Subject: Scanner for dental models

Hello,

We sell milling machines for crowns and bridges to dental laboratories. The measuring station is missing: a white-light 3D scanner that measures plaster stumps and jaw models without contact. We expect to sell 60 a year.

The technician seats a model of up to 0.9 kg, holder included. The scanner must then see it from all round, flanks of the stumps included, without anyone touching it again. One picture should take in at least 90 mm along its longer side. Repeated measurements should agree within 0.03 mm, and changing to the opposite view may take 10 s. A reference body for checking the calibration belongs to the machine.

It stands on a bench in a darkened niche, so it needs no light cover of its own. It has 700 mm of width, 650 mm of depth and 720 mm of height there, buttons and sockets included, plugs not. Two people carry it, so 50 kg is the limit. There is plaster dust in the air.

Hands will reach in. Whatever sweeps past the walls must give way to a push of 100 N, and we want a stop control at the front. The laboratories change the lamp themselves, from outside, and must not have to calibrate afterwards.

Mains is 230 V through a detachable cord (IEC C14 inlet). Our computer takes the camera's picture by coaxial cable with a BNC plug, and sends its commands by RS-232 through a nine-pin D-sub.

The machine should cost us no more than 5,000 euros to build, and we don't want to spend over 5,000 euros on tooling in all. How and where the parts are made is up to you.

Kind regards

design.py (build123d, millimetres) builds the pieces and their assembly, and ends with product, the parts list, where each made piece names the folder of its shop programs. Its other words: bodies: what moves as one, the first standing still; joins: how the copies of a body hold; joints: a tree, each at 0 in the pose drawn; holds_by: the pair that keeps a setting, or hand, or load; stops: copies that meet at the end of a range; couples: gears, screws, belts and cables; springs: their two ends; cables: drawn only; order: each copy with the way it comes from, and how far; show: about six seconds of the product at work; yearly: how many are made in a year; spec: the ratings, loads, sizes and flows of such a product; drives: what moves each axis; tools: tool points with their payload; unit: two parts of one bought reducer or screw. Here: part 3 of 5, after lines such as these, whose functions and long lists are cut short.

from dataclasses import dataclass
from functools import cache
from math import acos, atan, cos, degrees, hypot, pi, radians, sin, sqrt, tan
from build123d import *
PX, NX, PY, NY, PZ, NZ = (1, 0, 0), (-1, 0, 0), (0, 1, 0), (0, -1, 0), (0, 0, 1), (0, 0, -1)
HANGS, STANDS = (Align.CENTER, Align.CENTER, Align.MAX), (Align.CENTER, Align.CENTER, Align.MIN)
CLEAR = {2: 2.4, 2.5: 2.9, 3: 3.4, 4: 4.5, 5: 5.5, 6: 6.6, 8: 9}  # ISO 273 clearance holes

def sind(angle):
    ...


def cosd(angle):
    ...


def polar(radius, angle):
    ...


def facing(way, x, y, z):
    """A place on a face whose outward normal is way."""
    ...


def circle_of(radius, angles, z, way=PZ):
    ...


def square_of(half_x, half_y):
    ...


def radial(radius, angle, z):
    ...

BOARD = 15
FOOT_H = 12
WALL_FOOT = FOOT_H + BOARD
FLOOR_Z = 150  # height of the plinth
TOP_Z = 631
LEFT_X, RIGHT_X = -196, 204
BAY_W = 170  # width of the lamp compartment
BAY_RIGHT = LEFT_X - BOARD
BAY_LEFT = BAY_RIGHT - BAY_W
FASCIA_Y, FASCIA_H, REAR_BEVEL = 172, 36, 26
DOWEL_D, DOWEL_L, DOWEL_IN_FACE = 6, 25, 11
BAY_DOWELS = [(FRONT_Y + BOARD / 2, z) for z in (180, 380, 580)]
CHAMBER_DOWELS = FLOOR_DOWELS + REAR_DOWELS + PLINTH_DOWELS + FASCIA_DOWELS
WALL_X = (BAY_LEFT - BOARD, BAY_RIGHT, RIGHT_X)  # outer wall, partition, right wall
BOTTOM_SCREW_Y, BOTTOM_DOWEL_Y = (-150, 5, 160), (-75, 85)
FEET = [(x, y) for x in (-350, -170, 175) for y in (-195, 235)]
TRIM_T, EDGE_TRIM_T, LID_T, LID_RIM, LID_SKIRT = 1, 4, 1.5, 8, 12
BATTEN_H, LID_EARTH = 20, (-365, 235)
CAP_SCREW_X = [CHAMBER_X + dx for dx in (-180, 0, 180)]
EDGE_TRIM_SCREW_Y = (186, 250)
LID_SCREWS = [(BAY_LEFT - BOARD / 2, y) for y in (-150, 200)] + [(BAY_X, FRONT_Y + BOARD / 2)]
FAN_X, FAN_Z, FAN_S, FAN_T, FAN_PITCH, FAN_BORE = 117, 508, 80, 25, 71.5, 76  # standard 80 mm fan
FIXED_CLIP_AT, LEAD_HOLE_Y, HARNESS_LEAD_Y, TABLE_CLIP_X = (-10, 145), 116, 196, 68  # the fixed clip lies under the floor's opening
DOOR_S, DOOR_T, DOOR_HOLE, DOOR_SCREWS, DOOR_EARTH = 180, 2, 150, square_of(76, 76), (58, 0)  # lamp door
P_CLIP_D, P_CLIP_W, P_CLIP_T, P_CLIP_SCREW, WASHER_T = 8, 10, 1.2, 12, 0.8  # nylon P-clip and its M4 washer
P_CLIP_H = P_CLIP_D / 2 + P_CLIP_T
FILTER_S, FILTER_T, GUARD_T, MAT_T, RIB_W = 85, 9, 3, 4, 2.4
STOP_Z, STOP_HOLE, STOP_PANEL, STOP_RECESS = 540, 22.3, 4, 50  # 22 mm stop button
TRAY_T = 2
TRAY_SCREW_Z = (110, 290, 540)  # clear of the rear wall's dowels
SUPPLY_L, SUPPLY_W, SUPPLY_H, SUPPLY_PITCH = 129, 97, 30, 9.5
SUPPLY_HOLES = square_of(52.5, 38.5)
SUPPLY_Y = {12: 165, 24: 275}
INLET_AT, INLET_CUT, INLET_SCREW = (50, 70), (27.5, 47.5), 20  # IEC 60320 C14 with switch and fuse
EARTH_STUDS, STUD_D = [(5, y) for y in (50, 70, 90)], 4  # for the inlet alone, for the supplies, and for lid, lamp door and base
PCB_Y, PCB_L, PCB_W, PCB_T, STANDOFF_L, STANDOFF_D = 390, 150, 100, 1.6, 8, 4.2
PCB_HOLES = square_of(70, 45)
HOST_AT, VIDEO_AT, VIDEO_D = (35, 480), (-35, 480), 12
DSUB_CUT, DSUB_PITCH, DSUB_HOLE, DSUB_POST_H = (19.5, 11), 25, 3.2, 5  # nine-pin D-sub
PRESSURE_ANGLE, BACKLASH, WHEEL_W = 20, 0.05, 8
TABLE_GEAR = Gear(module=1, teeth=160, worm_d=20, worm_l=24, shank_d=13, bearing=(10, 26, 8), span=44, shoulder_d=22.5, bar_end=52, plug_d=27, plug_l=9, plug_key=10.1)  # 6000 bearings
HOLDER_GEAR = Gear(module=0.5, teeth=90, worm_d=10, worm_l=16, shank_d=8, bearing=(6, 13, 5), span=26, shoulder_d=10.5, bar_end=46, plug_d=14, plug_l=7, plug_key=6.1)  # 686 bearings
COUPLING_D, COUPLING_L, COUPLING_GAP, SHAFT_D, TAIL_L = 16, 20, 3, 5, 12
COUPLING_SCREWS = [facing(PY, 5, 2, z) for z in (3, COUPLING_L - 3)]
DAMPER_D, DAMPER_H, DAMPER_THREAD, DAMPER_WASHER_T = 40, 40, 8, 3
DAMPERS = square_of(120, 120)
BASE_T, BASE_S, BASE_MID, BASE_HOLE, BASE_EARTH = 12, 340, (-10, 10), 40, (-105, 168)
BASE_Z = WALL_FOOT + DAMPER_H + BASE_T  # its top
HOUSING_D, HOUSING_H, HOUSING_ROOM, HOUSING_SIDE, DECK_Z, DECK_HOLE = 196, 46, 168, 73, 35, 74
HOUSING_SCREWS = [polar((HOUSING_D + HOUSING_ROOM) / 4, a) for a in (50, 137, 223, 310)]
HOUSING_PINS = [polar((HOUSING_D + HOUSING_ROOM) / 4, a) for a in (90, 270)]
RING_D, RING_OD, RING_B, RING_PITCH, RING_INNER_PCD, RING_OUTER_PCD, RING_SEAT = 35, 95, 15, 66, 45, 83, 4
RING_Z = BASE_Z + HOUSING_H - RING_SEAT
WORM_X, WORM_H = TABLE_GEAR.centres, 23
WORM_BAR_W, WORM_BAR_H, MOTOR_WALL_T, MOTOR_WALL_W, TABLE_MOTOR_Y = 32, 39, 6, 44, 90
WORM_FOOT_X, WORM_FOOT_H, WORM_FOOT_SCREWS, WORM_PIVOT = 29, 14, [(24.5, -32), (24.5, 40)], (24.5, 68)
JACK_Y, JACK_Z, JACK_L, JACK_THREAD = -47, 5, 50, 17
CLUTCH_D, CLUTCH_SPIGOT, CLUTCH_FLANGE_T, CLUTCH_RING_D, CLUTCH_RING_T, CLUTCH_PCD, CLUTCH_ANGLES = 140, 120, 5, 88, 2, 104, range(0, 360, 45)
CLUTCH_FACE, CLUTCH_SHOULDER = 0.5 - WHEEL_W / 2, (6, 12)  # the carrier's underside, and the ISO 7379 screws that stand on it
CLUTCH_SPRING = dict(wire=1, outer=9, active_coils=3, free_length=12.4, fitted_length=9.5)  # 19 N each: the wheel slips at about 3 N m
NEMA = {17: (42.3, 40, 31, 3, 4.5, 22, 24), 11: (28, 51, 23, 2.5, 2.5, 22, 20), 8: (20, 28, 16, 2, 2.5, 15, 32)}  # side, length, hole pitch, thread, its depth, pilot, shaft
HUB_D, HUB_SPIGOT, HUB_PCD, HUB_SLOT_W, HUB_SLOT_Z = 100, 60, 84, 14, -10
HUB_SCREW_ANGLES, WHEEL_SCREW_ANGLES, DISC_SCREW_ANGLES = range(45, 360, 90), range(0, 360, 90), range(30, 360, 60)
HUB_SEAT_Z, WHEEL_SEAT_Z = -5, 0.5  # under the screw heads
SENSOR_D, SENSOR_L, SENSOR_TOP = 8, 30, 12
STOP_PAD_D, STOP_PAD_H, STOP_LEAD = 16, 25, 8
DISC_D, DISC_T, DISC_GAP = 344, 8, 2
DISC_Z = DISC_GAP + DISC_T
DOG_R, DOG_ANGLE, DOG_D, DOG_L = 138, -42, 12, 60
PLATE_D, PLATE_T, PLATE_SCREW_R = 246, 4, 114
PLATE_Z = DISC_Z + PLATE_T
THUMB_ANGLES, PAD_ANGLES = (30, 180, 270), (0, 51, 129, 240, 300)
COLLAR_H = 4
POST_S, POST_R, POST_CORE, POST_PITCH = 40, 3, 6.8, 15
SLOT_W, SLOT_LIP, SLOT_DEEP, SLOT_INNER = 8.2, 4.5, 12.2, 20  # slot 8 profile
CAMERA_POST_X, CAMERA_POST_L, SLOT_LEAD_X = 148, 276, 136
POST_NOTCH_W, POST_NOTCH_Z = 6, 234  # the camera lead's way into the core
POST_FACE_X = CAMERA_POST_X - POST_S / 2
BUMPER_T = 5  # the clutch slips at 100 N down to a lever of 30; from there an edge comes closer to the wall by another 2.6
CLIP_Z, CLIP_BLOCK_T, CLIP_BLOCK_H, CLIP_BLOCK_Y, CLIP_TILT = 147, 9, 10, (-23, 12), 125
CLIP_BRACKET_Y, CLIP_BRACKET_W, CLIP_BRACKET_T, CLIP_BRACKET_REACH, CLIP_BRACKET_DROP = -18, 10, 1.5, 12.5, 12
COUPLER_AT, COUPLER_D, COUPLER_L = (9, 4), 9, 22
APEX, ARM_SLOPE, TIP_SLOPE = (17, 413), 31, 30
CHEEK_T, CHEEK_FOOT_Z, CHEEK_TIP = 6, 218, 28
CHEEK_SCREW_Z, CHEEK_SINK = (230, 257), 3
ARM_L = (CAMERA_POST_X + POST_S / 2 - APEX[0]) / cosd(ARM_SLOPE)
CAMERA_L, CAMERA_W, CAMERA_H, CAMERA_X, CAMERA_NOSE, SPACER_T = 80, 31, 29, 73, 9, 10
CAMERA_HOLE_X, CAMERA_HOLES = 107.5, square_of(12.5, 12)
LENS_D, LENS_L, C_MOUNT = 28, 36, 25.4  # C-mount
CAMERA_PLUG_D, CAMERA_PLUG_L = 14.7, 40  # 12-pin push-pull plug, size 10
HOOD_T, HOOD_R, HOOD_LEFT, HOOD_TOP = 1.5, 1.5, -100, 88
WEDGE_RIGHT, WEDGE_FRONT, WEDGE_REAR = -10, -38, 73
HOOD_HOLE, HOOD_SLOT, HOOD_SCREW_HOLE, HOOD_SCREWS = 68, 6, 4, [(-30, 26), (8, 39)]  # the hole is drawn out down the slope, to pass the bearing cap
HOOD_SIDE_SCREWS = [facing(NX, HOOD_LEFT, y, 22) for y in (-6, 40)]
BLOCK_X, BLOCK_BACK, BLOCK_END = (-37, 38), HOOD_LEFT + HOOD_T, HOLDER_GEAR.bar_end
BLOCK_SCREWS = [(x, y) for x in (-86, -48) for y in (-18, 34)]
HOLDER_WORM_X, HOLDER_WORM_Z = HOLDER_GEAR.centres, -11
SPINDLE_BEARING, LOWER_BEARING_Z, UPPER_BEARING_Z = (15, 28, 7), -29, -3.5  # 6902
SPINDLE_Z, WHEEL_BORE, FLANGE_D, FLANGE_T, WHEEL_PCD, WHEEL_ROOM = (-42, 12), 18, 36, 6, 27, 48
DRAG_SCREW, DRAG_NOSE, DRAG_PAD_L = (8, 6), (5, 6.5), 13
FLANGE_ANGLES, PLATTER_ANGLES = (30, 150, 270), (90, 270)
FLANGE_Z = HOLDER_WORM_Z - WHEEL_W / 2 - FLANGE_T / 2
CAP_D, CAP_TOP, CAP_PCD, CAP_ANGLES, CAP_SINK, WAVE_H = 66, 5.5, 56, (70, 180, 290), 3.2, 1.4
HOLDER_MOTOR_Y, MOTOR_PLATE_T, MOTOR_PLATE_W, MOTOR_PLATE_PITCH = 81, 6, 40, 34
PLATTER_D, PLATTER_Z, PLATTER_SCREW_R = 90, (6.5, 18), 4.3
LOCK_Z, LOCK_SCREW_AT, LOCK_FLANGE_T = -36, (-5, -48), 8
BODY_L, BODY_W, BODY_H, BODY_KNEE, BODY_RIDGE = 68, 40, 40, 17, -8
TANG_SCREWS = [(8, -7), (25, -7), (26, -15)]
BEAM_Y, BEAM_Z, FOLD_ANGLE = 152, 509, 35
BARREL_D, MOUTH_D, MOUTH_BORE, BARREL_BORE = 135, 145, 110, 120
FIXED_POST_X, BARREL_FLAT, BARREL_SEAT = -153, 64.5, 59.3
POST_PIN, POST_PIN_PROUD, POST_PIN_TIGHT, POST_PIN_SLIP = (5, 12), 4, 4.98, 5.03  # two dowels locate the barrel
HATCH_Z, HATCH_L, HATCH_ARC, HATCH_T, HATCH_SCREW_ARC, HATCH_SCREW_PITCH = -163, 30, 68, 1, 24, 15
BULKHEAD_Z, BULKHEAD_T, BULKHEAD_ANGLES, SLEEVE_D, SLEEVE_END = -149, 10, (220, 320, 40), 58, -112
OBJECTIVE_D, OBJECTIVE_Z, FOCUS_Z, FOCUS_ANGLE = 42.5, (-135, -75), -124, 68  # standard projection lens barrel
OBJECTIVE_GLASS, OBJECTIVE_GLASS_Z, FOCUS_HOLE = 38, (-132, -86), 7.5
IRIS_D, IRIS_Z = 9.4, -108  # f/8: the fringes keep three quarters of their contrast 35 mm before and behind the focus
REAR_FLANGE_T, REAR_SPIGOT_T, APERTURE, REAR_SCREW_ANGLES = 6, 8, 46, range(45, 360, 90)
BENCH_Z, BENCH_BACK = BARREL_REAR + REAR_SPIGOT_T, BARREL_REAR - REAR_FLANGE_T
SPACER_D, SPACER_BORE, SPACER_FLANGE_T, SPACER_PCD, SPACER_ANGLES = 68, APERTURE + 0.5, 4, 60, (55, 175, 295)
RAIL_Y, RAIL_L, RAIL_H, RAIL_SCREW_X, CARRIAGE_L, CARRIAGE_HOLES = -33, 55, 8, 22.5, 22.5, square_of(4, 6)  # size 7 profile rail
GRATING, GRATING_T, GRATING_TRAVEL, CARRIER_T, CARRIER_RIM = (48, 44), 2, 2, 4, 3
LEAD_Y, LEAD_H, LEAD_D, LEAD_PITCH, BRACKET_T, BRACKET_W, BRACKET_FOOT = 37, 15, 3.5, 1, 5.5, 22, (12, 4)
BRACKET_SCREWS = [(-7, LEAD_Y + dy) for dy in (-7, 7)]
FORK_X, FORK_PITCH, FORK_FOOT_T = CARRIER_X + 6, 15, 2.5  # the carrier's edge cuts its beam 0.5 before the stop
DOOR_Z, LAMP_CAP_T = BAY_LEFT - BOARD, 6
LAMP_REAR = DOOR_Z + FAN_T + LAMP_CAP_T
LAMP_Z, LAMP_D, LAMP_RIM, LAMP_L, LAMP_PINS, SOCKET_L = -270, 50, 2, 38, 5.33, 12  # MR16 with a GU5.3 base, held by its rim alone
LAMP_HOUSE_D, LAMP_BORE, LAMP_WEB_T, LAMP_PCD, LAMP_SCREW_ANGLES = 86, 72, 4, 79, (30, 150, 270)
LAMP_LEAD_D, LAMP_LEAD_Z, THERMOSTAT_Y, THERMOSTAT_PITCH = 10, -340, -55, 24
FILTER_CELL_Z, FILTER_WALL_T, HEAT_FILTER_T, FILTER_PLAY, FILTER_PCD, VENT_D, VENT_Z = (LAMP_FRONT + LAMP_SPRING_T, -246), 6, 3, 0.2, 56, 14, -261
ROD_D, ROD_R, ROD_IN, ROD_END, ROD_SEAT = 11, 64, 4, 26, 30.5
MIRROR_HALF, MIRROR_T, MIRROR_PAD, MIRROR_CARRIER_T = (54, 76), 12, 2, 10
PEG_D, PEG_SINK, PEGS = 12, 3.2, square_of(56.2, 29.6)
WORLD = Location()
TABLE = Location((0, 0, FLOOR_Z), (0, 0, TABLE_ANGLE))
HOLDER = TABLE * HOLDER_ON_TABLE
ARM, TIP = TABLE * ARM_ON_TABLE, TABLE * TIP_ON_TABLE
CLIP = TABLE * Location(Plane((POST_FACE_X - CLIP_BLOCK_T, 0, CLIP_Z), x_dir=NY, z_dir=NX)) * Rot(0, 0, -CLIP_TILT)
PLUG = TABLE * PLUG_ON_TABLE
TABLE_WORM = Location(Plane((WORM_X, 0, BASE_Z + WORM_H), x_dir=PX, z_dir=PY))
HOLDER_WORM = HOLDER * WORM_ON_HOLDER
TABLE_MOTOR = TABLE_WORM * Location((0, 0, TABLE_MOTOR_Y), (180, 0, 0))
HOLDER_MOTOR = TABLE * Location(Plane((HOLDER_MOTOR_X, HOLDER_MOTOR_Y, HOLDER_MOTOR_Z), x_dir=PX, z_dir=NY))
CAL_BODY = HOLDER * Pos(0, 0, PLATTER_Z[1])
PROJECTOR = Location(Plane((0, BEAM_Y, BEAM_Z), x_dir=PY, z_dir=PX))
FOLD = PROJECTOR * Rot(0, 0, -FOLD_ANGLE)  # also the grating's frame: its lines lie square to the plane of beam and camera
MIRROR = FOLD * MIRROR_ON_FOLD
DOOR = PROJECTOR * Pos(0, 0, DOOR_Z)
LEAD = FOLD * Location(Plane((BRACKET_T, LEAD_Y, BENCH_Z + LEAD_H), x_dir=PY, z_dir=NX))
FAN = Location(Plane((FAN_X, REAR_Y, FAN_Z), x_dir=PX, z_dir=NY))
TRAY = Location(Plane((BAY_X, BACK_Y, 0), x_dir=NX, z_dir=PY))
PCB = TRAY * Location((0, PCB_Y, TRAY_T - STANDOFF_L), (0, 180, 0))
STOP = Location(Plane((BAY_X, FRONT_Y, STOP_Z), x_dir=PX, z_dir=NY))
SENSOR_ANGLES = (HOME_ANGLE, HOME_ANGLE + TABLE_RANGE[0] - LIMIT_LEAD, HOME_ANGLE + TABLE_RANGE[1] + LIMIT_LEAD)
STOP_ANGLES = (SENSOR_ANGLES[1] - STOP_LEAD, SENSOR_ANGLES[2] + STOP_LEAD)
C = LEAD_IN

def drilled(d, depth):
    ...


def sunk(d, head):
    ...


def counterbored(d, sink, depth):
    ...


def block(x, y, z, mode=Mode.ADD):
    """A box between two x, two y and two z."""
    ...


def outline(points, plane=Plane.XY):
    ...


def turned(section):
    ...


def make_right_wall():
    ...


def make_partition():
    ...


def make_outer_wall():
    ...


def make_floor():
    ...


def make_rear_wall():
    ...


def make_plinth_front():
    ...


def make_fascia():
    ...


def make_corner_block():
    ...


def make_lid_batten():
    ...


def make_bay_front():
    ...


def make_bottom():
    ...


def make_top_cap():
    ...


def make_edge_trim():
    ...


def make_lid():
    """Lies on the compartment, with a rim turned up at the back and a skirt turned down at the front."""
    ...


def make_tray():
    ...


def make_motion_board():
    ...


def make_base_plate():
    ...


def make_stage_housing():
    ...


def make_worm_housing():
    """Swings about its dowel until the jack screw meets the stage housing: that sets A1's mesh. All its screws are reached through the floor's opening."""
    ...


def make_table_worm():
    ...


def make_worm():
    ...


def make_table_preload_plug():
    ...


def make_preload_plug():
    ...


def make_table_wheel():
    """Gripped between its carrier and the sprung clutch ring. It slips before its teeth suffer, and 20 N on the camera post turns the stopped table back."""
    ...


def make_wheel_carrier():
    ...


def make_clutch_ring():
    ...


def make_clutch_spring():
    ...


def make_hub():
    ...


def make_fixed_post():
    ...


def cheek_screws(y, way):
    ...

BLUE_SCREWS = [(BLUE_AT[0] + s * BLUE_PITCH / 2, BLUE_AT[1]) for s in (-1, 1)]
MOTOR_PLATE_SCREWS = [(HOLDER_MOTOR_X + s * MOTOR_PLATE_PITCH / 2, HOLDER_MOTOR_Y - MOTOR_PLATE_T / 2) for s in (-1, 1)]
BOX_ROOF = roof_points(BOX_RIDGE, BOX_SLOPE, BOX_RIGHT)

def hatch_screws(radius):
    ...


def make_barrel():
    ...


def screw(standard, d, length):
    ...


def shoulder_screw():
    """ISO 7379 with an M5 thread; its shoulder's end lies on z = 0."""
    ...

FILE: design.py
def nut(d, across, high):
    with BuildPart() as part:
        with BuildSketch():
            RegularPolygon(across / 2, 6, major_radius=False)
            Circle(d / 2, mode=Mode.SUBTRACT)
        extrude(amount=high)
    return part.part


def round_part(*section):
    with BuildPart() as part:
        turned(section)
    return part.part


def ring(bore, outside, high):
    return round_part((bore, 0), (outside, 0), (outside, high), (bore, high))


def disc(d, high):
    return ring(0, d, high)


def pin(d, length):
    return round_part((0, 0), (d, 0, 0.1 * d), (d, length, 0.1 * d), (0, length))


def bearing_outer(bore, outside, wide):
    shield, track = bore + 0.34 * (outside - bore), bore + 0.7 * (outside - bore)
    return round_part((shield, 0.3), (track, 0.3), (track, 0), (outside, 0, 0.2), (outside, wide, 0.2), (track, wide), (track, wide - 0.3), (shield, wide - 0.3))


def bearing_inner(bore, outside, wide):
    track = bore + 0.32 * (outside - bore)
    return round_part((bore, 0, 0.2), (track, 0), (track, wide), (bore, wide, 0.2))


def wave_washer(bore, outside, thick, high):
    """Three waves, drawn 0.2 higher than the gap that it presses in."""
    wave = (high + 0.2 - thick) / 2
    rims = [Edge.make_spline([(*polar(d / 2, a), wave + wave * cosd(3 * a)) for a in range(0, 360, 10)], periodic=True) for d in (bore, outside)]
    with BuildPart() as part:
        extrude(Face.make_surface_from_curves(*rims), thick, dir=PZ)
    return part.part


def roller_ring_outer():
    with BuildPart() as part:
        track, mid = RING_PITCH + 0.5, RING_B / 2
        turned([(track, 0), (RING_OD, 0, 0.75), (RING_OD, RING_B, 0.75), (track, RING_B), (track, mid + 4.2), (track + 8.4, mid), (track, mid - 4.2)])
        with Locations(circle_of(RING_OUTER_PCD / 2, range(0, 360, 45), RING_B)):
            counterbored(4, 4.4, RING_B)
    return part.part


def roller_ring_inner():
    with BuildPart() as part:
        track, mid = RING_PITCH - 0.5, RING_B / 2
        turned([(RING_D, 0, 0.75), (track, 0), (track, mid - 4.45), (track + 8.9, mid), (track, mid + 4.45), (track, RING_B), (RING_D, RING_B, 0.75)])
        with Locations(circle_of(RING_INNER_PCD / 2, range(0, 360, 45), RING_B)):
            drilled(4, RING_B)
    return part.part


def motor_holes(size):
    return square_of(NEMA[size][2] / 2, NEMA[size][2] / 2)


def stepper(size, shaft_d):
    """NEMA stepper: its flange lies on z = 0, its plug socket sits on the back, or on the long size 11 at +x."""
    side, length, _, thread, deep, pilot, _ = NEMA[size]
    with BuildPart() as motor:
        Box(side, side, length, align=HANGS)
        chamfer(motor.edges().filter_by(Axis.Z), side / 10)
        Cylinder(pilot / 2, 2, align=STANDS)
        with Locations((0, 0, 2)):
            drilled(shaft_d + 0.2, 8)
        with Locations(motor_holes(size)):
            drilled(thread, deep + 0.5)
        with Locations(Location(Plane((side / 2, 0, 5 - length), x_dir=PY, z_dir=NX)) if size == 11 else (0, 0, -length)):
            Box(12, 6, 3, align=HANGS)
    return motor.part


def stepper_shaft(size, d):
    return round_part((0, -5.8), (d, -5.8), (d, NEMA[size][6], 0.3), (0, NEMA[size][6]))


def coupling():
    with BuildPart() as part:
        turned([(SHAFT_D, 0, 0.3), (COUPLING_D, 0, C), (COUPLING_D, COUPLING_L, C), (SHAFT_D, COUPLING_L, 0.3)])
        for z in (0, COUPLING_L - 6):  # clamping slits
            block((0, COUPLING_D), (-0.4, 0.4), (z, z + 6), Mode.SUBTRACT)
        with Locations(COUPLING_SCREWS):
            drilled(CLEAR[2], 2)
            drilled(2, COUPLING_D / 2)
            Cylinder(2.1, COUPLING_D / 2, align=STANDS, mode=Mode.SUBTRACT)
        for side, z in ((1, 7), (-1, 9.5), (1, 12)):  # beam cuts
            block((-COUPLING_D, COUPLING_D), (-side * 3, side * COUPLING_D), (z, z + 0.6), Mode.SUBTRACT)
    return part.part


def o_ring(bore, cord):
    with BuildPart() as part:
        Torus((bore + cord) / 2, cord / 2)
    return part.part


def p_clip():
    """Drawn shut: the cables run along y, the screw lies at +x."""
    with BuildPart() as part:
        with BuildSketch(Plane.XZ):
            with Locations((0, P_CLIP_H)):
                Circle(P_CLIP_H)
            Rectangle(P_CLIP_SCREW + 5, 2 * P_CLIP_T, align=Align.MIN)
            with Locations((0, P_CLIP_H)):
                Circle(P_CLIP_D / 2, mode=Mode.SUBTRACT)
        extrude(amount=P_CLIP_W / 2, both=True)
        with Locations((P_CLIP_SCREW, 0, 2 * P_CLIP_T)):
            drilled(4.4, 2 * P_CLIP_T)
    return part.part


def rubber_foot():
    return round_part((5.3, 0), (5.3, -5), (11, -5), (11, -FOOT_H), (21, -FOOT_H, 1), (25, 0))


def damper():
    return round_part((0, DAMPER_THREAD), (8, DAMPER_THREAD), (8, 0), (DAMPER_D, 0), (DAMPER_D, DAMPER_H), (8, DAMPER_H), (8, DAMPER_H - DAMPER_THREAD), (0, DAMPER_H - DAMPER_THREAD))


def slot_nut(d):
    """Drop-in nut for slot 8: its shoulders lie on z = 0, the slot runs along x."""
    with BuildPart() as part:
        half = [(4.35, -6.4), (6.75, -4), (6.75, 0), (3.9, 0), (3.9, 1.2)]
        extrude(outline(half + [(-y, z) for y, z in half[::-1]], Plane.YZ), 11, both=True)
        with Locations((0, 0, 2)):
            drilled(d, 10)
    return part.part


def thumb_screw():
    with BuildPart() as part:
        turned([(0, -COLLAR_H - PLATE_T - DISC_T), (6, -COLLAR_H - PLATE_T - DISC_T, C), (6, 0), (14, 0), (14, 11), (21, 11, 0.8), (21, 23, 1), (0, 23)])
        with Locations(circle_of(10.7, range(0, 360, 12), 23)):
            drilled(1.3, 12)
        with Locations([(0, y, 23) for y in (-4.5, 0, 4.5)]):
            Box(15, 1.6, 1.2)
    return part.part


def fan():
    """Blows toward -z, where its struts lie on z = 0."""
    with BuildPart() as part:
        with BuildSketch():
            RectangleRounded(FAN_S, FAN_S, 4)
            Circle(FAN_BORE / 2, mode=Mode.SUBTRACT)
            with Locations(square_of(FAN_PITCH / 2, FAN_PITCH / 2)):
                Circle(4.3 / 2, mode=Mode.SUBTRACT)
        extrude(amount=FAN_T)
        Cylinder(17.5, FAN_T - 1, align=STANDS)
        for turn in (45, 135):
            Box(FAN_BORE + 1, 3, 3, rotation=(0, 0, turn), align=STANDS)
        with Locations([Rot(0, 0, 360 * k / 7) * Location((26, 0, 14), (35, 0, 0)) for k in range(7)]):
            Box(20, 20, 1)
    return part.part


def filter_guard():
    with BuildPart() as part:
        with BuildSketch():
            RectangleRounded(FAN_S + 1, FAN_S + 1, 4)
            for outer in (FAN_BORE / 2, 28, 18):
                Circle(outer, mode=Mode.SUBTRACT)
                Circle(outer - 8)
            for turn in (45, 135):
                Rectangle(FAN_BORE + 1, 2, rotation=turn)
        extrude(amount=GUARD_T)
        with Locations([(x, y, GUARD_T) for x, y in square_of(FAN_PITCH / 2, FAN_PITCH / 2)]):
            drilled(CLEAR[4], GUARD_T)
            sunk(CLEAR[4], 8)
    return part.part


def filter_mat():
    with BuildPart() as part:
        with BuildSketch(Plane.XY.offset(GUARD_T)):
            RectangleRounded(FAN_S, FAN_S, 4)
        extrude(amount=MAT_T)
    return part.part


def filter_grille():
    window = FILTER_S - 7
    with BuildPart() as part:
        with BuildSketch():
            RectangleRounded(FILTER_S, FILTER_S, 5)
            RectangleRounded(FAN_S + 1, FAN_S + 1, 4, mode=Mode.SUBTRACT)
        extrude(amount=FILTER_T)
        with BuildSketch(Plane.XY.offset(GUARD_T + MAT_T)):
            Rectangle(FAN_S + 20, FAN_S + 20)
            for reach, mode in ((65, Mode.SUBTRACT), (49, Mode.ADD), (49 - RIB_W * 1.4, Mode.SUBTRACT), (31, Mode.ADD), (31 - RIB_W * 1.4, Mode.SUBTRACT), (13, Mode.ADD)):
                RegularPolygon(reach, 4, mode=mode)
            Rectangle(window, RIB_W)
            Rectangle(RIB_W, window)
            Rectangle(window, window, mode=Mode.INTERSECT)
        extrude(amount=FILTER_T - GUARD_T - MAT_T)
        with BuildSketch(Plane.XY.offset(GUARD_T + MAT_T)):
            RectangleRounded(FILTER_S, FILTER_S, 5)
            Rectangle(window, window, mode=Mode.SUBTRACT)
        extrude(amount=FILTER_T - GUARD_T - MAT_T)
    return part.part


def camera():
    """Looks along +z; its mounting face lies at +x."""
    with BuildPart() as part:
        with BuildSketch() as body:
            RectangleRounded(CAMERA_H, CAMERA_W, 1.5)
        extrude(amount=-CAMERA_L)
        with BuildSketch(Plane.XY.offset(CAMERA_NOSE / 2)) as neck:
            Circle(LENS_D / 2)
        loft([body.sketch, neck.sketch])
        Cylinder(LENS_D / 2, CAMERA_NOSE, align=STANDS)
        with Locations((0, 0, CAMERA_NOSE)):
            drilled(C_MOUNT, CAMERA_NOSE)
        with BuildSketch(Plane.XY.offset(-2)):  # seam between nose and cover
            Rectangle(2 * CAMERA_H, 2 * CAMERA_W)
            RectangleRounded(CAMERA_H - 1, CAMERA_W - 1, 1, mode=Mode.SUBTRACT)
        extrude(amount=-0.6, mode=Mode.SUBTRACT)
        with Locations([facing(way, 1, way[1] * CAMERA_W / 2, 5 - CAMERA_L) for way in (PY, NY)]):  # the cover's screws
            drilled(4.6, 0.6)
            Cylinder(1.9, 0.6, align=HANGS)
            for turn in (0, 90):
                Box(2.2, 0.5, 1, rotation=(0, 0, turn), mode=Mode.SUBTRACT)
        with Locations([facing(PX, CAMERA_H / 2, y, CAMERA_X - CAMERA_HOLE_X - x) for x, y in CAMERA_HOLES]):
            drilled(3, 7)
        with Locations(facing(NZ, 0, 0, -CAMERA_L)):
            drilled(8, 6)
    return part.part


def camera_plug():
    d, length = CAMERA_PLUG_D, CAMERA_PLUG_L
    return round_part((0, -length), (7, -length), (9, 9 - length), (12, 11 - length), (12, -14), (d, -14, C), (d, 0, C), (8, 0), (8, 5), (0, 5))


def camera_lens():
    with BuildPart() as part:
        turned([(0, -4), (C_MOUNT, -4), (C_MOUNT, 0), (26, 0), (26, 5), (LENS_D, 5), (LENS_D, 13), (26.5, 13), (26.5, 15), (LENS_D + 1, 15), (LENS_D + 1, 25), (26.5, 25), (26.5, 27),
                (LENS_D, 27), (LENS_D, LENS_L, C), (24, LENS_L), (20, LENS_L - 5), (0, LENS_L - 4)])
        with Locations([radial(LENS_D / 2, a, z) for z in (10, 18, 23) for a in (110, 230, 350)]):  # set screws of the iris and focus rings
            Cylinder(1.1, 1.8)
            with Locations((0, 0, 0.9)):
                Box(2.2, 0.4, 0.8, mode=Mode.SUBTRACT)
    return part.part


def flat_glass(length, wide, thick):
    with BuildPart() as part:
        Box(length, wide, thick, align=HANGS)
    return part.part


def grating():
    with BuildPart() as part:
        Box(*GRATING, GRATING_T, align=HANGS)
        chamfer(part.edges().filter_by(Axis.Z), 3)
    return part.part


def light_fork():
    """Stands on z = 0 and opens toward -x; its beam crosses the slot 4.5 from the screws."""
    with BuildPart() as part:
        block((-4, 4), (-FORK_PITCH / 2 - 3.5, FORK_PITCH / 2 + 3.5), (0, FORK_FOOT_T))
        block((-7, 4), (-3, 3), (0, RAIL_H + CARRIER_T + 4.5))
        block((-7, 0), (-3, 3), (RAIL_H - 1, RAIL_H + CARRIER_T + 1), Mode.SUBTRACT)
        with Locations([(0, s * FORK_PITCH / 2, FORK_FOOT_T) for s in (-1, 1)]):
            drilled(CLEAR[3], FORK_FOOT_T)
    return part.part


def fold_mirror():
    with BuildPart() as part:
        with BuildSketch():
            Ellipse(*MIRROR_HALF)
        extrude(amount=MIRROR_T)
    return part.part


def lens(d, edge, sag, rim=0):
    """Plano-convex: curved right to its edge, or with a flat rim."""
    clear = d / 2 - rim
    with BuildPart() as part:
        with BuildSketch(Plane.XZ):
            with BuildLine():
                Polyline((0, edge + sag), (0, 0), (d / 2, 0), (d / 2, edge))
                if rim:
                    Line((d / 2, edge), (clear, edge))
                RadiusArc((clear, edge), (0, edge + sag), -(clear ** 2 + sag ** 2) / (2 * sag))
            make_face()
        revolve(axis=Axis.Z)
    return part.part


def objective():
    rear, front = OBJECTIVE_Z
    clear = OBJECTIVE_GLASS - 3
    cells = [corner for z, d, wide in ((OBJECTIVE_GLASS_Z[1], OBJECTIVE_GLASS, 4), (IRIS_Z, IRIS_D, 0.8), (OBJECTIVE_GLASS_Z[0], OBJECTIVE_GLASS, 4))
             for corner in ((clear, z + wide), (d, z + wide), (d, z), (clear, z))]
    return round_part((clear, rear, C), (OBJECTIVE_D, rear, C), (OBJECTIVE_D, front - 18), (48, front - 18), (48, front, C), (42, front), (clear, front - 6), *cells)


def lamp():
    """MR16 reflector lamp: its rim lies on z = 0."""
    with BuildPart() as part:
        turned([(0, -LAMP_L), (14, -LAMP_L), (14, -27), (30, -21), (42, -11), (47, -LAMP_RIM), (LAMP_D, -LAMP_RIM), (LAMP_D, 0), (0, 0)])
        with Locations([(0, s * LAMP_PINS / 2, -LAMP_L) for s in (-1, 1)]):
            Cylinder(0.75, 7, align=HANGS)
    return part.part


def lamp_socket():
    """Hangs on the lamp's pins."""
    with BuildPart() as part:
        Cylinder(8.5, SOCKET_L, align=HANGS)
        with Locations([(0, s * LAMP_PINS / 2) for s in (-1, 1)]):
            drilled(1.5, 8)
    return part.part


def thermostat():
    with BuildPart() as part:
        turned([(0, 0), (17, 0), (17, 1.5), (15, 1.5), (15, 11), (0, 11)])
        with BuildSketch():
            SlotCenterToCenter(THERMOSTAT_PITCH, 8)
        extrude(amount=1)
        with Locations([(s * THERMOSTAT_PITCH / 2, 0, 1) for s in (-1, 1)]):
            drilled(CLEAR[3], 1)
        with Locations([(s * 6, 0, 11) for s in (-1, 1)]):
            Box(0.8, 6.3, 9, align=STANDS)
    return part.part


def rail_section(play):
    half = [(3.5 + play, -play), (3.5 + play, 2.2), (2.9 + play, 2.8), (2.9 + play, 3.3), (3.5 + play, 3.8), (3.5 + play, 4.8 + play)]
    return outline(half + [(-y, z) for y, z in half[::-1]], Plane.YZ)


def rail():
    with BuildPart() as part:
        extrude(rail_section(0), RAIL_L / 2, both=True)
        with Locations([(s * RAIL_SCREW_X, 0, 4.8) for s in (-1, 1)]):
            counterbored(2, 2.3, 4.8)
    return part.part


def carriage():
    with BuildPart() as part:
        block((-CARRIAGE_L / 2, CARRIAGE_L / 2), (-8.5, 8.5), (1.5, RAIL_H))
        extrude(rail_section(0.05), RAIL_L / 2, both=True, mode=Mode.SUBTRACT)
        with Locations([(x, y, RAIL_H) for x, y in CARRIAGE_HOLES]):
            drilled(2, 2.5)
    return part.part


def power_supply():
    with BuildPart() as part:
        Box(SUPPLY_L, SUPPLY_W, SUPPLY_H, align=STANDS)
        block((SUPPLY_L / 2 - 17, SUPPLY_L), (-SUPPLY_W, SUPPLY_W), (12, SUPPLY_H), Mode.SUBTRACT)
        with Locations([(SUPPLY_L / 2 - 9, k * SUPPLY_PITCH, 12) for k in range(-3, 4)]):  # terminals L, N, PE, -V, -V, +V, +V
            Box(10, 8, 6, align=STANDS)
        with Locations([facing(NZ, x, y, 0) for x, y in SUPPLY_HOLES]):
            drilled(3, 3)
    return part.part


def mains_inlet():
    with BuildPart() as part:
        with BuildSketch():
            RectangleRounded(31, 51.5, 2)
            SlotOverall(50, 10)
        extrude(amount=3)
        with BuildSketch():
            RectangleRounded(INLET_CUT[0] - 0.3, INLET_CUT[1] - 0.3, 2)
        extrude(amount=-24)
        block((-12, 12), (-22, -6), (-14, 3), Mode.SUBTRACT)
        block((-9, 9), (9, 21), (3, 6))
        with Locations([(x, -14, -24) for x in (-7, 0, 7)]):
            Box(0.8, 4.8, 8, align=HANGS)
        with Locations([(s * INLET_SCREW, 0, 3) for s in (-1, 1)]):
            drilled(CLEAR[3], 3)
    return part.part


def stop_button():
    return round_part((0, -20), (22, -20), (22, 0), (29.5, 0), (29.5, 11), (20, 11), (20, 20), (40, 22), (40, 32), (30, 37), (0, 39))


def stop_contacts():
    with BuildPart() as part:
        block((-15, 15), (-15, 15), (-47, -16))
        with Locations((0, 0, -16)):
            drilled(22, 4)
    return part.part


def dsub_socket():
    with BuildPart() as part:
        with BuildSketch():
            RectangleRounded(30.8, 12.5, 1)
        extrude(amount=1)
        block((-9.4, 9.4), (-5.2, 5.2), (-9, 0))
        block((-8.2, 8.2), (-4, 4), (1, 7))
        with Locations([(s * DSUB_PITCH / 2, 0, 1) for s in (-1, 1)]):
            drilled(3.1, 1)
    return part.part


def jack_post():
    with BuildPart() as part:
        with BuildSketch():
            RegularPolygon(2.4, 6, major_radius=False)
        extrude(amount=DSUB_POST_H)
        Cylinder(1.5, 6, align=HANGS)
        with Locations((0, 0, DSUB_POST_H)):
            drilled(3, 4)
    return part.part


def dsub_plug():
    """Its hood starts on the jack posts."""
    foot = 1 + DSUB_POST_H
    with BuildPart() as part:
        half = [(16, foot), (16, foot + 8), (9.5, foot + 8), (9.5, foot + 33), (6, foot + 37)]
        extrude(outline(half + [(-x, z) for x, z in half[::-1]], Plane.XZ), 7.5, both=True)
        with Locations([(0, s * 7.5, foot + z) for s in (-1, 1) for z in (13, 18, 23, 28)]):  # grip ribs
            Box(15, 1.6, 2)
        block((-9.2, 9.2), (-5, 5), (1.5, foot))
        block((-8.3, 8.3), (-4.1, 4.1), (0, 7.1), Mode.SUBTRACT)
        with Locations([(s * DSUB_PITCH / 2, 0, foot + 8) for s in (-1, 1)]):
            drilled(3.2, 8)
    return part.part


def line_coupler():
    """A bright barrel with a fixing tab, whose underside lies on z = 0."""
    with BuildPart() as part:
        with Locations(Location((*COUPLER_AT, COUPLER_D / 2), (90, 0, 0))):
            Cylinder(COUPLER_D / 2, COUPLER_L)
        block((-4, COUPLER_AT[0]), (-5, 5), (0, 1))
        with Locations((0, 0, 1)):
            drilled(CLEAR[4], 1)
    return part.part


def post_bumper():
    """Covers the post's outer face up to the camera lead's notch, and the edges of both cheeks."""
    half, notch, top = POST_S / 2, DISC_Z + POST_NOTCH_Z - 4, APEX[1] - ARM_L * sind(ARM_SLOPE) - 1
    points = [(half, DISC_Z + 1), (half, CHEEK_FOOT_Z), (half + CHEEK_T, CHEEK_FOOT_Z), (half + CHEEK_T, top), (half, top), (half, notch)]
    with BuildPart() as part:
        extrude(outline(points + [(-y, z) for y, z in points[::-1]], Plane.YZ.offset(POST_FACE_X + POST_S)), BUMPER_T, dir=PX)
    return part.part


def box_bumper():
    """Covers the back of the holder's motor box."""
    with BuildPart() as part:
        extrude(outline(BOX_ROOF, Plane.XZ), BUMPER_T, dir=PY)
    return part.part


# ---- Where the small parts sit
def on(frame, places):
    return [frame * p for p in places]


def on_spots(frame, spots, z, way=PZ):
    return [frame * facing(way, x, y, z) for x, y in spots]


def pair(half, y=0):
    return [(-half, y), (half, y)]


PLATE_UNDER = PLATE_Z - PLATE_T
CHEEK_Y = POST_S / 2 + CHEEK_T
FAN_HOLES = square_of(FAN_PITCH / 2, FAN_PITCH / 2)
POST_HOLES = square_of(POST_PITCH, POST_PITCH)
SUPPLY = {volts: TRAY * Location((0, y, 0), (180, 0, 0)) for volts, y in SUPPLY_Y.items()}
INLET, HOST, VIDEO = (TRAY * Pos(*at, TRAY_T) for at in (INLET_AT, HOST_AT, VIDEO_AT))
LAMP_CAP = PROJECTOR * Pos(0, 0, LAMP_REAR)
THERMOSTAT = LAMP_CAP * Pos(0, THERMOSTAT_Y, 0)
LAMP_BACK = PROJECTOR * Pos(0, 0, LAMP_Z - LAMP_L)
FILTER_WASHERS = on(PROJECTOR, circle_of(FILTER_PCD / 2, [a + 60 for a in LAMP_SCREW_ANGLES], FILTER_CELL_Z[1]))
RAIL = FOLD * Pos(0, RAIL_Y, BENCH_Z)
CARRIER = FOLD * Pos(0, 0, BENCH_Z + RAIL_H)
FORK = FOLD * Pos(FORK_X, 0, BENCH_Z)
TABLE_WHEEL = TABLE * Pos(0, 0, BASE_Z + WORM_H - FLOOR_Z)
CLUTCH_SCREWS = on(TABLE_WHEEL, circle_of(CLUTCH_PCD / 2, CLUTCH_ANGLES, CLUTCH_FACE, NZ))
DRAG = HOLDER * facing(PY, 0, FLANGE_D / 2, FLANGE_Z)
CLIP_BLOCK = TABLE * Pos(POST_FACE_X, 0, CLIP_Z)
P_CLIPS = [Pos(*FIXED_CLIP_AT, BASE_Z), TABLE * Location(Plane((TABLE_CLIP_X, 0, DISC_GAP), x_dir=PY, z_dir=NZ))]
CLIP_WASHERS = [clip * Pos(P_CLIP_SCREW, 0, 2 * P_CLIP_T) for clip in P_CLIPS]
LOCK_WASHER_T = 0.9
STUDS = on_spots(TRAY, EARTH_STUDS, TRAY_T, NZ) + on_spots(DOOR, [DOOR_EARTH], -DOOR_T)  # clinched in from outside, flush
EARTH_WASHERS = on_spots(TRAY, EARTH_STUDS, 0, NZ) + on_spots(DOOR, [DOOR_EARTH], 0) + [facing(NZ, *LID_EARTH, TOP_Z), Pos(*BASE_EARTH, BASE_Z)]
WORMS = ((TABLE_WORM, TABLE_GEAR), (HOLDER_WORM, HOLDER_GEAR))
COUPLINGS = [worm * Pos(0, 0, gear.bar_end + COUPLING_GAP) for worm, gear in WORMS]
TABLE_WORM_BEARINGS, WORM_BEARINGS = ([worm * Pos(0, 0, z) for z in (-gear.span, gear.span - gear.bearing[2])] for worm, gear in WORMS)
DOWELS = {  # the board that they stick in, the way that they point, and their places
    "Right dowel": [facing(NX, RIGHT_X + DOWEL_IN_FACE, y, z) for y, z in CHAMBER_DOWELS],
    "Left dowel": [facing(PX, LEFT_X - DOWEL_IN_FACE, y, z) for y, z in CHAMBER_DOWELS],
    "Inner bay dowel": [facing(NX, BAY_RIGHT + DOWEL_IN_FACE, y, z) for y, z in BAY_DOWELS],
    "Outer bay dowel": [facing(PX, BAY_LEFT - DOWEL_IN_FACE, y, z) for y, z in BAY_DOWELS],
    "Bottom dowel": [Pos(x + BOARD / 2, y, WALL_FOOT - DOWEL_IN_FACE) for x in WALL_X for y in BOTTOM_DOWEL_Y],
}
SCREWS = {  # name: standard, diameter, length, places
    "Bottom screw": ("WOOD", 4, 40, on_spots(WORLD, [(x + BOARD / 2, y) for x in WALL_X for y in BOTTOM_SCREW_Y], FOOT_H, NZ)),
    "Foot screw": ("TAPPING", 4.8, 16, on_spots(WORLD, FEET, FOOT_H - 5, NZ)),
    "Cap screw": ("TAPPING", 3.5, 16, on_spots(WORLD, [(x, FASCIA_Y + BOARD / 2) for x in CAP_SCREW_X], TOP_Z + TRIM_T)),
    "Trim screw": ("WOOD", 3.5, 16, on_spots(WORLD, [(BAY_RIGHT + BOARD / 2, y) for y in EDGE_TRIM_SCREW_Y], TOP_Z + EDGE_TRIM_T)),
    "Lid screw": ("TAPPING", 3.5, 16, on_spots(WORLD, LID_SCREWS, TOP_Z + LID_T)),
    "Tray screw": ("TAPPING", 3.5, 16, on_spots(TRAY, [p for z in TRAY_SCREW_Z for p in pair((BAY_W + BOARD) / 2, z)], TRAY_T)),
    "Fan screw": ("WOOD", 4, 40, on_spots(FAN, FAN_HOLES, FAN_T + GUARD_T)),
    "Exhaust screw": ("ISO7380", 4, 35, on_spots(DOOR, FAN_HOLES, -DOOR_T, NZ)),
    "Door screw": ("ISO7380", 4, 12, on_spots(DOOR, DOOR_SCREWS, -DOOR_T, NZ)),
    "Supply screw": ("ISO7380", 3, 4, [p for frame in SUPPLY.values() for p in on_spots(frame, SUPPLY_HOLES, -TRAY_T, NZ)]),  # the supplies allow 2 mm of screw
    "Inlet screw": ("ISO7380", 3, 8, on_spots(INLET, pair(INLET_SCREW), 3)),
    "Lid earth screw": ("ISO7380", 4, 12, on_spots(WORLD, [LID_EARTH], TOP_Z + LID_T)),
    "Base earth screw": ("ISO7380", 4, 12, on_spots(WORLD, [BASE_EARTH], BASE_Z + LOCK_WASHER_T)),
    "Fixed P-clip screw": ("ISO7380", 4, 10, [CLIP_WASHERS[0] * Pos(0, 0, WASHER_T)]),
    "Table P-clip screw": ("ISO7380", 4, 10, [CLIP_WASHERS[1] * Pos(0, 0, WASHER_T)]),
    "Board screw": ("ISO7380", 3, 6, on_spots(PCB, PCB_HOLES, PCB_T)),
    "Lower damper screw": ("ISO7380", 8, 25, on_spots(WORLD, DAMPERS, FOOT_H - DAMPER_WASHER_T, NZ)),
    "Upper damper screw": ("ISO7380", 8, 18, on_spots(WORLD, DAMPERS, BASE_Z)),
    "Housing screw": ("ISO4762", 5, 55, on_spots(WORLD, HOUSING_SCREWS, BASE_Z + HOUSING_H)),
    "Ring screw": ("ISO4762", 4, 16, circle_of(RING_OUTER_PCD / 2, range(0, 360, 45), RING_Z + RING_B - 4.4)),
    "Worm housing screw": ("ISO4762", 5, 25, on_spots(Pos(WORM_X, 0), WORM_FOOT_SCREWS, BASE_Z + WORM_FOOT_H)),
    "Jack screw": ("ISO4762", 4, JACK_L, [facing(PX, HOUSING_SIDE + JACK_L, JACK_Y, BASE_Z + JACK_Z)]),
    "Table motor screw": ("ISO4762", 3, 10, on_spots(TABLE_MOTOR, motor_holes(17), MOTOR_WALL_T)),
    "Coupling screw": ("ISO4762", 2, 6, [p for frame in COUPLINGS for p in on(frame, COUPLING_SCREWS)]),
    "Stop screw": ("ISO4762", 6, 45, circle_of(DOG_R, STOP_ANGLES, BASE_Z + STOP_PAD_H)),
    "Post foot screw": ("ISO4762", 5, 25, on_spots(Pos(FIXED_POST_X, BEAM_Y), POST_HOLES, BASE_Z - BASE_T, NZ)),
    "Post head screw": ("ISO4762", 5, 16, on_spots(Pos(FIXED_POST_X, BEAM_Y), POST_HOLES[:2], BEAM_Z - BARREL_SEAT)),
    "Hatch screw": ("ISO7380", 3, 6, on(PROJECTOR, hatch_screws(BARREL_D / 2 + HATCH_T))),
    "Bulkhead screw": ("ISO10642", 4, 16, on(PROJECTOR, [radial(BARREL_D / 2, a, BULKHEAD_Z) for a in BULKHEAD_ANGLES])),
    "Focus screw": ("ISO4762", 4, 45, on(PROJECTOR, [radial(OBJECTIVE_D / 2 + 45, FOCUS_ANGLE, FOCUS_Z)])),
    "Rod screw": ("ISO4762", 4, 100, on_spots(FOLD, pair(ROD_R), ROD_SEAT)),
    "Peg screw": ("ISO4762", 3, 20, on_spots(MIRROR, PEGS, PEG_SINK, NZ)),
    "Rear plate screw": ("ISO4762", 4, 14, on(PROJECTOR, circle_of((BARREL_D + BARREL_BORE) / 4, REAR_SCREW_ANGLES, BENCH_BACK, NZ))),
    "Spacer screw": ("ISO4762", 3, 10, on(FOLD, circle_of(SPACER_PCD / 2, SPACER_ANGLES, BENCH_BACK - SPACER_FLANGE_T, NZ))),
    "Lamp house screw": ("ISO4762", 3, 30, on(PROJECTOR, circle_of(LAMP_PCD / 2, LAMP_SCREW_ANGLES, FILTER_CELL_Z[1]))),
    "Lamp cap screw": ("ISO10642", 3, 12, on(LAMP_CAP, circle_of(LAMP_PCD / 2, LAMP_SCREW_ANGLES, -LAMP_CAP_T, NZ))),
    "Filter screw": ("ISO4762", 3, 6, [place * Pos(0, 0, WASHER_T) for place in FILTER_WASHERS]),
    "Thermostat screw": ("ISO4762", 3, 6, on_spots(THERMOSTAT, pair(THERMOSTAT_PITCH / 2), 1)),
    "Rail screw": ("ISO4762", 2, 6, on_spots(RAIL, pair(RAIL_SCREW_X), 2.5)),
    "Bracket screw": ("ISO4762", 3, 10, on_spots(FOLD, BRACKET_SCREWS, BENCH_Z + BRACKET_FOOT[1])),
    "Fork screw": ("ISO4762", 3, 8, on_spots(FORK, [(0, s * FORK_PITCH / 2) for s in (-1, 1)], FORK_FOOT_T)),
    "Grating motor screw": ("ISO4762", 2, 8, on_spots(LEAD, motor_holes(8), BRACKET_T)),
    "Carrier screw": ("ISO4762", 2, 6, on_spots(RAIL, CARRIAGE_HOLES, RAIL_H + CARRIER_T)),
    "Table wheel screw": ("ISO4762", 4, 25, on(TABLE_WHEEL, circle_of(RING_INNER_PCD / 2, WHEEL_SCREW_ANGLES, WHEEL_SEAT_Z, NZ))),
    "Hub screw": ("ISO4762", 4, 16, on(TABLE, circle_of(RING_INNER_PCD / 2, HUB_SCREW_ANGLES, HUB_SEAT_Z))),
    "Disc screw": ("ISO10642", 5, 20, on(TABLE, circle_of(HUB_PCD / 2, DISC_SCREW_ANGLES, DISC_Z))),
    "Camera post screw": ("ISO10642", 5, 20, on_spots(TABLE * Pos(CAMERA_POST_X, 0), POST_HOLES, DISC_GAP, NZ)),
    "Cheek screw": ("ISO4762", 6, 14, on(TABLE, [facing(w, CAMERA_POST_X, w[1] * (CHEEK_Y - CHEEK_SINK), z) for w in (NY, PY) for z in CHEEK_SCREW_Z])),
    "Front arm screw": ("ISO4762", 3, 12, on(TABLE, cheek_screws(-CHEEK_Y, NY))),
    "Rear arm screw": ("ISO4762", 3, 12, on(TABLE, cheek_screws(CHEEK_Y, PY))),
    "Camera screw": ("ISO4762", 3, 20, on_spots(ARM * Pos(CAMERA_HOLE_X, 0), CAMERA_HOLES, -4)),
    "Clip screw": ("ISO7380", 4, 20, [CLIP * Pos(0, 0, 1)]),
    "Clip bracket screw": ("ISO7380", 3, 6, on_spots(CLIP_BLOCK, [(1 - CLIP_BLOCK_T / 2, CLIP_BRACKET_Y)], -CLIP_BLOCK_H / 2 - CLIP_BRACKET_T, NZ)),

    "Pad screw": ("ISO7380", 5, 10, on(TABLE, circle_of(PLATE_SCREW_R, PAD_ANGLES, PLATE_Z))),
    "Blue block screw": ("ISO10642", 4, 8, on_spots(TABLE, BLUE_SCREWS, PLATE_UNDER, NZ)),
    "Block screw": ("ISO10642", 4, 12, on_spots(TABLE, BLOCK_SCREWS, PLATE_UNDER, NZ)),
    "Motor plate screw": ("ISO10642", 3, 10, on_spots(TABLE, MOTOR_PLATE_SCREWS, PLATE_UNDER, NZ)),
    "Holder motor screw": ("ISO4762", 2.5, 6, on_spots(HOLDER_MOTOR, motor_holes(11), MOTOR_PLATE_T - 2.5)),
    "Hood screw": ("ISO7380", 3, 8, on_spots(HOLDER, HOOD_SCREWS, 0) + on(TABLE, HOOD_SIDE_SCREWS)),
    "Drag screw": ("ISO4026", *DRAG_SCREW, [HOLDER * facing(PY, 0, BLOCK_END, FLANGE_Z)]),
    "Lock flange screw": ("ISO1207", 3, 16, [HOLDER * facing(NY, LOCK_SCREW_AT[0], WEDGE_FRONT - LOCK_FLANGE_T, LOCK_SCREW_AT[1])]),
    "Bearing cap screw": ("ISO4762", 3, 10, on(HOLDER, circle_of(CAP_PCD / 2, CAP_ANGLES, CAP_TOP - CAP_SINK))),
    "Holder wheel screw": ("ISO4762", 3, 10, on(HOLDER, circle_of(WHEEL_PCD / 2, FLANGE_ANGLES, HOLDER_WORM_Z + WHEEL_W / 2 - 3))),
    "Platter screw": ("ISO4762", 3, 8, on(HOLDER, circle_of(PLATTER_SCREW_R, PLATTER_ANGLES, PLATTER_Z[1] - 3.2))),
    "Tip screw": ("ISO4762", 3, 20, [CAL_BODY * facing(NY, x, -BODY_W / 2, BODY_H + z) for x, z in TANG_SCREWS]),
}
SPINDLE_BEARINGS = [HOLDER * Pos(0, 0, z) for z in (LOWER_BEARING_Z, UPPER_BEARING_Z)]
THUMB_SCREWS = on(TABLE, circle_of(PLATE_SCREW_R, THUMB_ANGLES, PLATE_Z))
CHEEK_NUTS = [TABLE * Location(Plane((CAMERA_POST_X, w[1] * (POST_S / 2 - SLOT_LIP), z), x_dir=PZ, z_dir=w)) for w in (NY, PY) for z in CHEEK_SCREW_Z]
JACK_POSTS = [p for frame in (PLUG, HOST) for p in on_spots(frame, pair(DSUB_PITCH / 2), 1)]
PANEL_NUTS = [p * Rot(0, 0, 30) for frame, half, sheet in ((PLUG, DSUB_PITCH / 2, HOOD_T), (HOST, DSUB_PITCH / 2, TRAY_T), (INLET, INLET_SCREW, TRAY_T)) for p in on_spots(frame, pair(half), -sheet, NZ)]


def fastener(name):
    return screw(*SCREWS[name][:3])


if __name__ == "__main__":
    dowel = pin(DOWEL_D, DOWEL_L)
    assembly = Compound(children=[
        WORLD * make_bottom(),  # Bottom-1
        Pos(WALL_X[0], 0, 0) * make_outer_wall(),  # Outer wall-1
        Pos(WALL_X[1], 0, 0) * make_partition(),  # Partition-1
        Pos(WALL_X[2], 0, 0) * make_right_wall(),  # Right wall-1
        WORLD * make_floor(),  # Floor-1
        WORLD * make_rear_wall(),  # Rear wall-1
        WORLD * make_plinth_front(),  # Plinth front-1
        WORLD * make_fascia(),  # Fascia-1
        Pos(RIGHT_X, FASCIA_Y, TOP_Z - FASCIA_H) * make_corner_block(),  # Corner block-1
        Pos(BAY_RIGHT, 0, TOP_Z) * make_lid_batten(),  # Lid batten-1
        WORLD * make_bay_front(),  # Bay front-1
        Pos(0, 0, TOP_Z) * make_top_cap(),  # Top cap-1
        Pos(BAY_RIGHT, 0, TOP_Z) * make_edge_trim(),  # Edge trim-1
        Pos(0, 0, TOP_Z) * make_lid(),  # Lid-1
        *[place * dowel for places in DOWELS.values() for place in places],  # Dowel
        *[Pos(x, y, FOOT_H) * rubber_foot() for x, y in FEET],  # Foot
        FAN * fan(),  # Fan-1
        FAN * Pos(0, 0, FAN_T) * filter_guard(),  # Filter guard-1
        FAN * Pos(0, 0, FAN_T) * filter_mat(),  # Filter mat-1
        FAN * Pos(0, 0, FAN_T) * filter_grille(),  # Filter grille-1
        STOP * stop_button(),  # Stop button-1
        STOP * Pos(0, 0, -STOP_PANEL - 6) * ring(22, 29, 6),  # Stop button nut-1
        STOP * stop_contacts(),  # Stop contacts-1
        TRAY * make_tray(),  # Tray-1
        SUPPLY[12] * power_supply(),  # Lamp supply-1
        SUPPLY[24] * power_supply(),  # Motor supply-1
        INLET * mains_inlet(),  # Mains inlet-1
        *[place * round_part((0, 0), (STUD_D, 0), (STUD_D, 12, 0.4), (0, 12)) for place in STUDS],  # Earth screw
        *[place * ring(4.1, 7.6, LOCK_WASHER_T) for place in EARTH_WASHERS],  # Earth washer
        *[place * Pos(0, 0, LOCK_WASHER_T) * nut(4, 7, 3.2) for place in EARTH_WASHERS[:-1]],  # Earth nut
        *[place * nut(3, 5.5, 2.4) for place in PANEL_NUTS],  # Panel nut
        *[place * p_clip() for place in P_CLIPS],  # P-clip
        *[place * ring(4.3, 9, WASHER_T) for place in CLIP_WASHERS],  # P-clip washer
        *[TRAY * Pos(x, y + PCB_Y, TRAY_T - STANDOFF_L) * ring(3, STANDOFF_D, STANDOFF_L) for x, y in PCB_HOLES],  # Standoff
        PCB * make_motion_board(),  # Motion board-1
        VIDEO * round_part((0, -16), (VIDEO_D, -16), (VIDEO_D, 0), (15, 0), (15, 3), (9.6, 3), (9.6, 15), (0, 15)),  # Video socket-1
        VIDEO * Pos(0, 0, -TRAY_T - 2.5) * nut(VIDEO_D, 16, 2.5),  # Video nut-1
        *[frame * dsub_socket() for frame in (PLUG, HOST)],  # D-sub socket
        *[place * jack_post() for place in JACK_POSTS],  # Jack post
        *[Pos(x, y, WALL_FOOT) * damper() for x, y in DAMPERS],  # Damper
        *[place * ring(9, 28, DAMPER_WASHER_T) for place in on_spots(WORLD, DAMPERS, FOOT_H, NZ)],  # Damper washer
        Pos(0, 0, BASE_Z) * make_base_plate(),  # Base plate-1
        *[Pos(x, y, BASE_Z - 6) * pin(4, 12) for x, y in HOUSING_PINS],  # Housing pin
        Pos(0, 0, BASE_Z) * make_stage_housing(),  # Stage housing-1
        Pos(0, 0, RING_Z) * roller_ring_outer(),  # Roller ring outer-1
        TABLE * Pos(0, 0, RING_Z - FLOOR_Z) * roller_ring_inner(),  # Roller ring inner-1
        TABLE_WHEEL * make_wheel_carrier(),  # Wheel carrier-1
        Pos(0, 0, BASE_Z + WORM_H) * make_table_wheel(),  # Table wheel-1
        TABLE_WHEEL * Pos(0, 0, -WHEEL_W / 2) * make_clutch_ring(),  # Clutch ring-1
        *[place * Pos(0, 0, CLUTCH_SHOULDER[1] - CLUTCH_SPRING["fitted_length"]) * make_clutch_spring() for place in CLUTCH_SCREWS],  # Clutch spring
        *[place * shoulder_screw() for place in CLUTCH_SCREWS],  # Clutch screw
        TABLE * make_hub(),  # Hub-1
        Pos(WORM_X, 0, BASE_Z) * make_worm_housing(),  # Worm housing-1
        Pos(WORM_X + WORM_PIVOT[0], WORM_PIVOT[1], BASE_Z - 6) * pin(4, 20),  # Pivot pin-1
        TABLE_WORM * make_table_worm(),  # Table worm-1
        *[place * bearing_outer(*TABLE_GEAR.bearing) for place in TABLE_WORM_BEARINGS],  # Table worm bearing outer
        *[place * bearing_inner(*TABLE_GEAR.bearing) for place in TABLE_WORM_BEARINGS],  # Table worm bearing inner
        TABLE_WORM_BEARINGS[0] * make_table_preload_plug(),  # Table preload plug-1
        HOLDER_WORM * make_worm(),  # Worm-1
        *[place * bearing_outer(*HOLDER_GEAR.bearing) for place in WORM_BEARINGS],  # Worm bearing outer
        *[place * bearing_inner(*HOLDER_GEAR.bearing) for place in WORM_BEARINGS],  # Worm bearing inner
        WORM_BEARINGS[0] * make_preload_plug(),  # Preload plug-1
        *[place * coupling() for place in COUPLINGS],  # Coupling
        TABLE_MOTOR * stepper(17, SHAFT_D),  # Table motor-1
        TABLE_MOTOR * stepper_shaft(17, SHAFT_D),  # Table motor shaft-1
        *[place * pin(SENSOR_D, SENSOR_L) for place in circle_of(DOG_R, SENSOR_ANGLES, BASE_Z + SENSOR_TOP - SENSOR_L)],  # Table sensor
        *[place * nut(SENSOR_D, 13, 4) for place in circle_of(DOG_R, SENSOR_ANGLES, BASE_Z)],  # Sensor nut
        *[place * ring(6.2, STOP_PAD_D, STOP_PAD_H) for place in circle_of(DOG_R, STOP_ANGLES, BASE_Z)],  # Stop pad
        *[place * nut(6, 10, 5.2) for place in circle_of(DOG_R, STOP_ANGLES, BASE_Z - BASE_T, NZ)],  # Stop nut
        Pos(FIXED_POST_X, BEAM_Y, BASE_Z) * make_fixed_post(),  # Fixed post-1
        *[place * pin(*POST_PIN) for place in on_spots(Pos(FIXED_POST_X, BEAM_Y), POST_HOLES[2:], BEAM_Z - BARREL_FLAT + POST_PIN_PROUD, NZ)],  # Post pin
        PROJECTOR * make_barrel(),  # Barrel-1
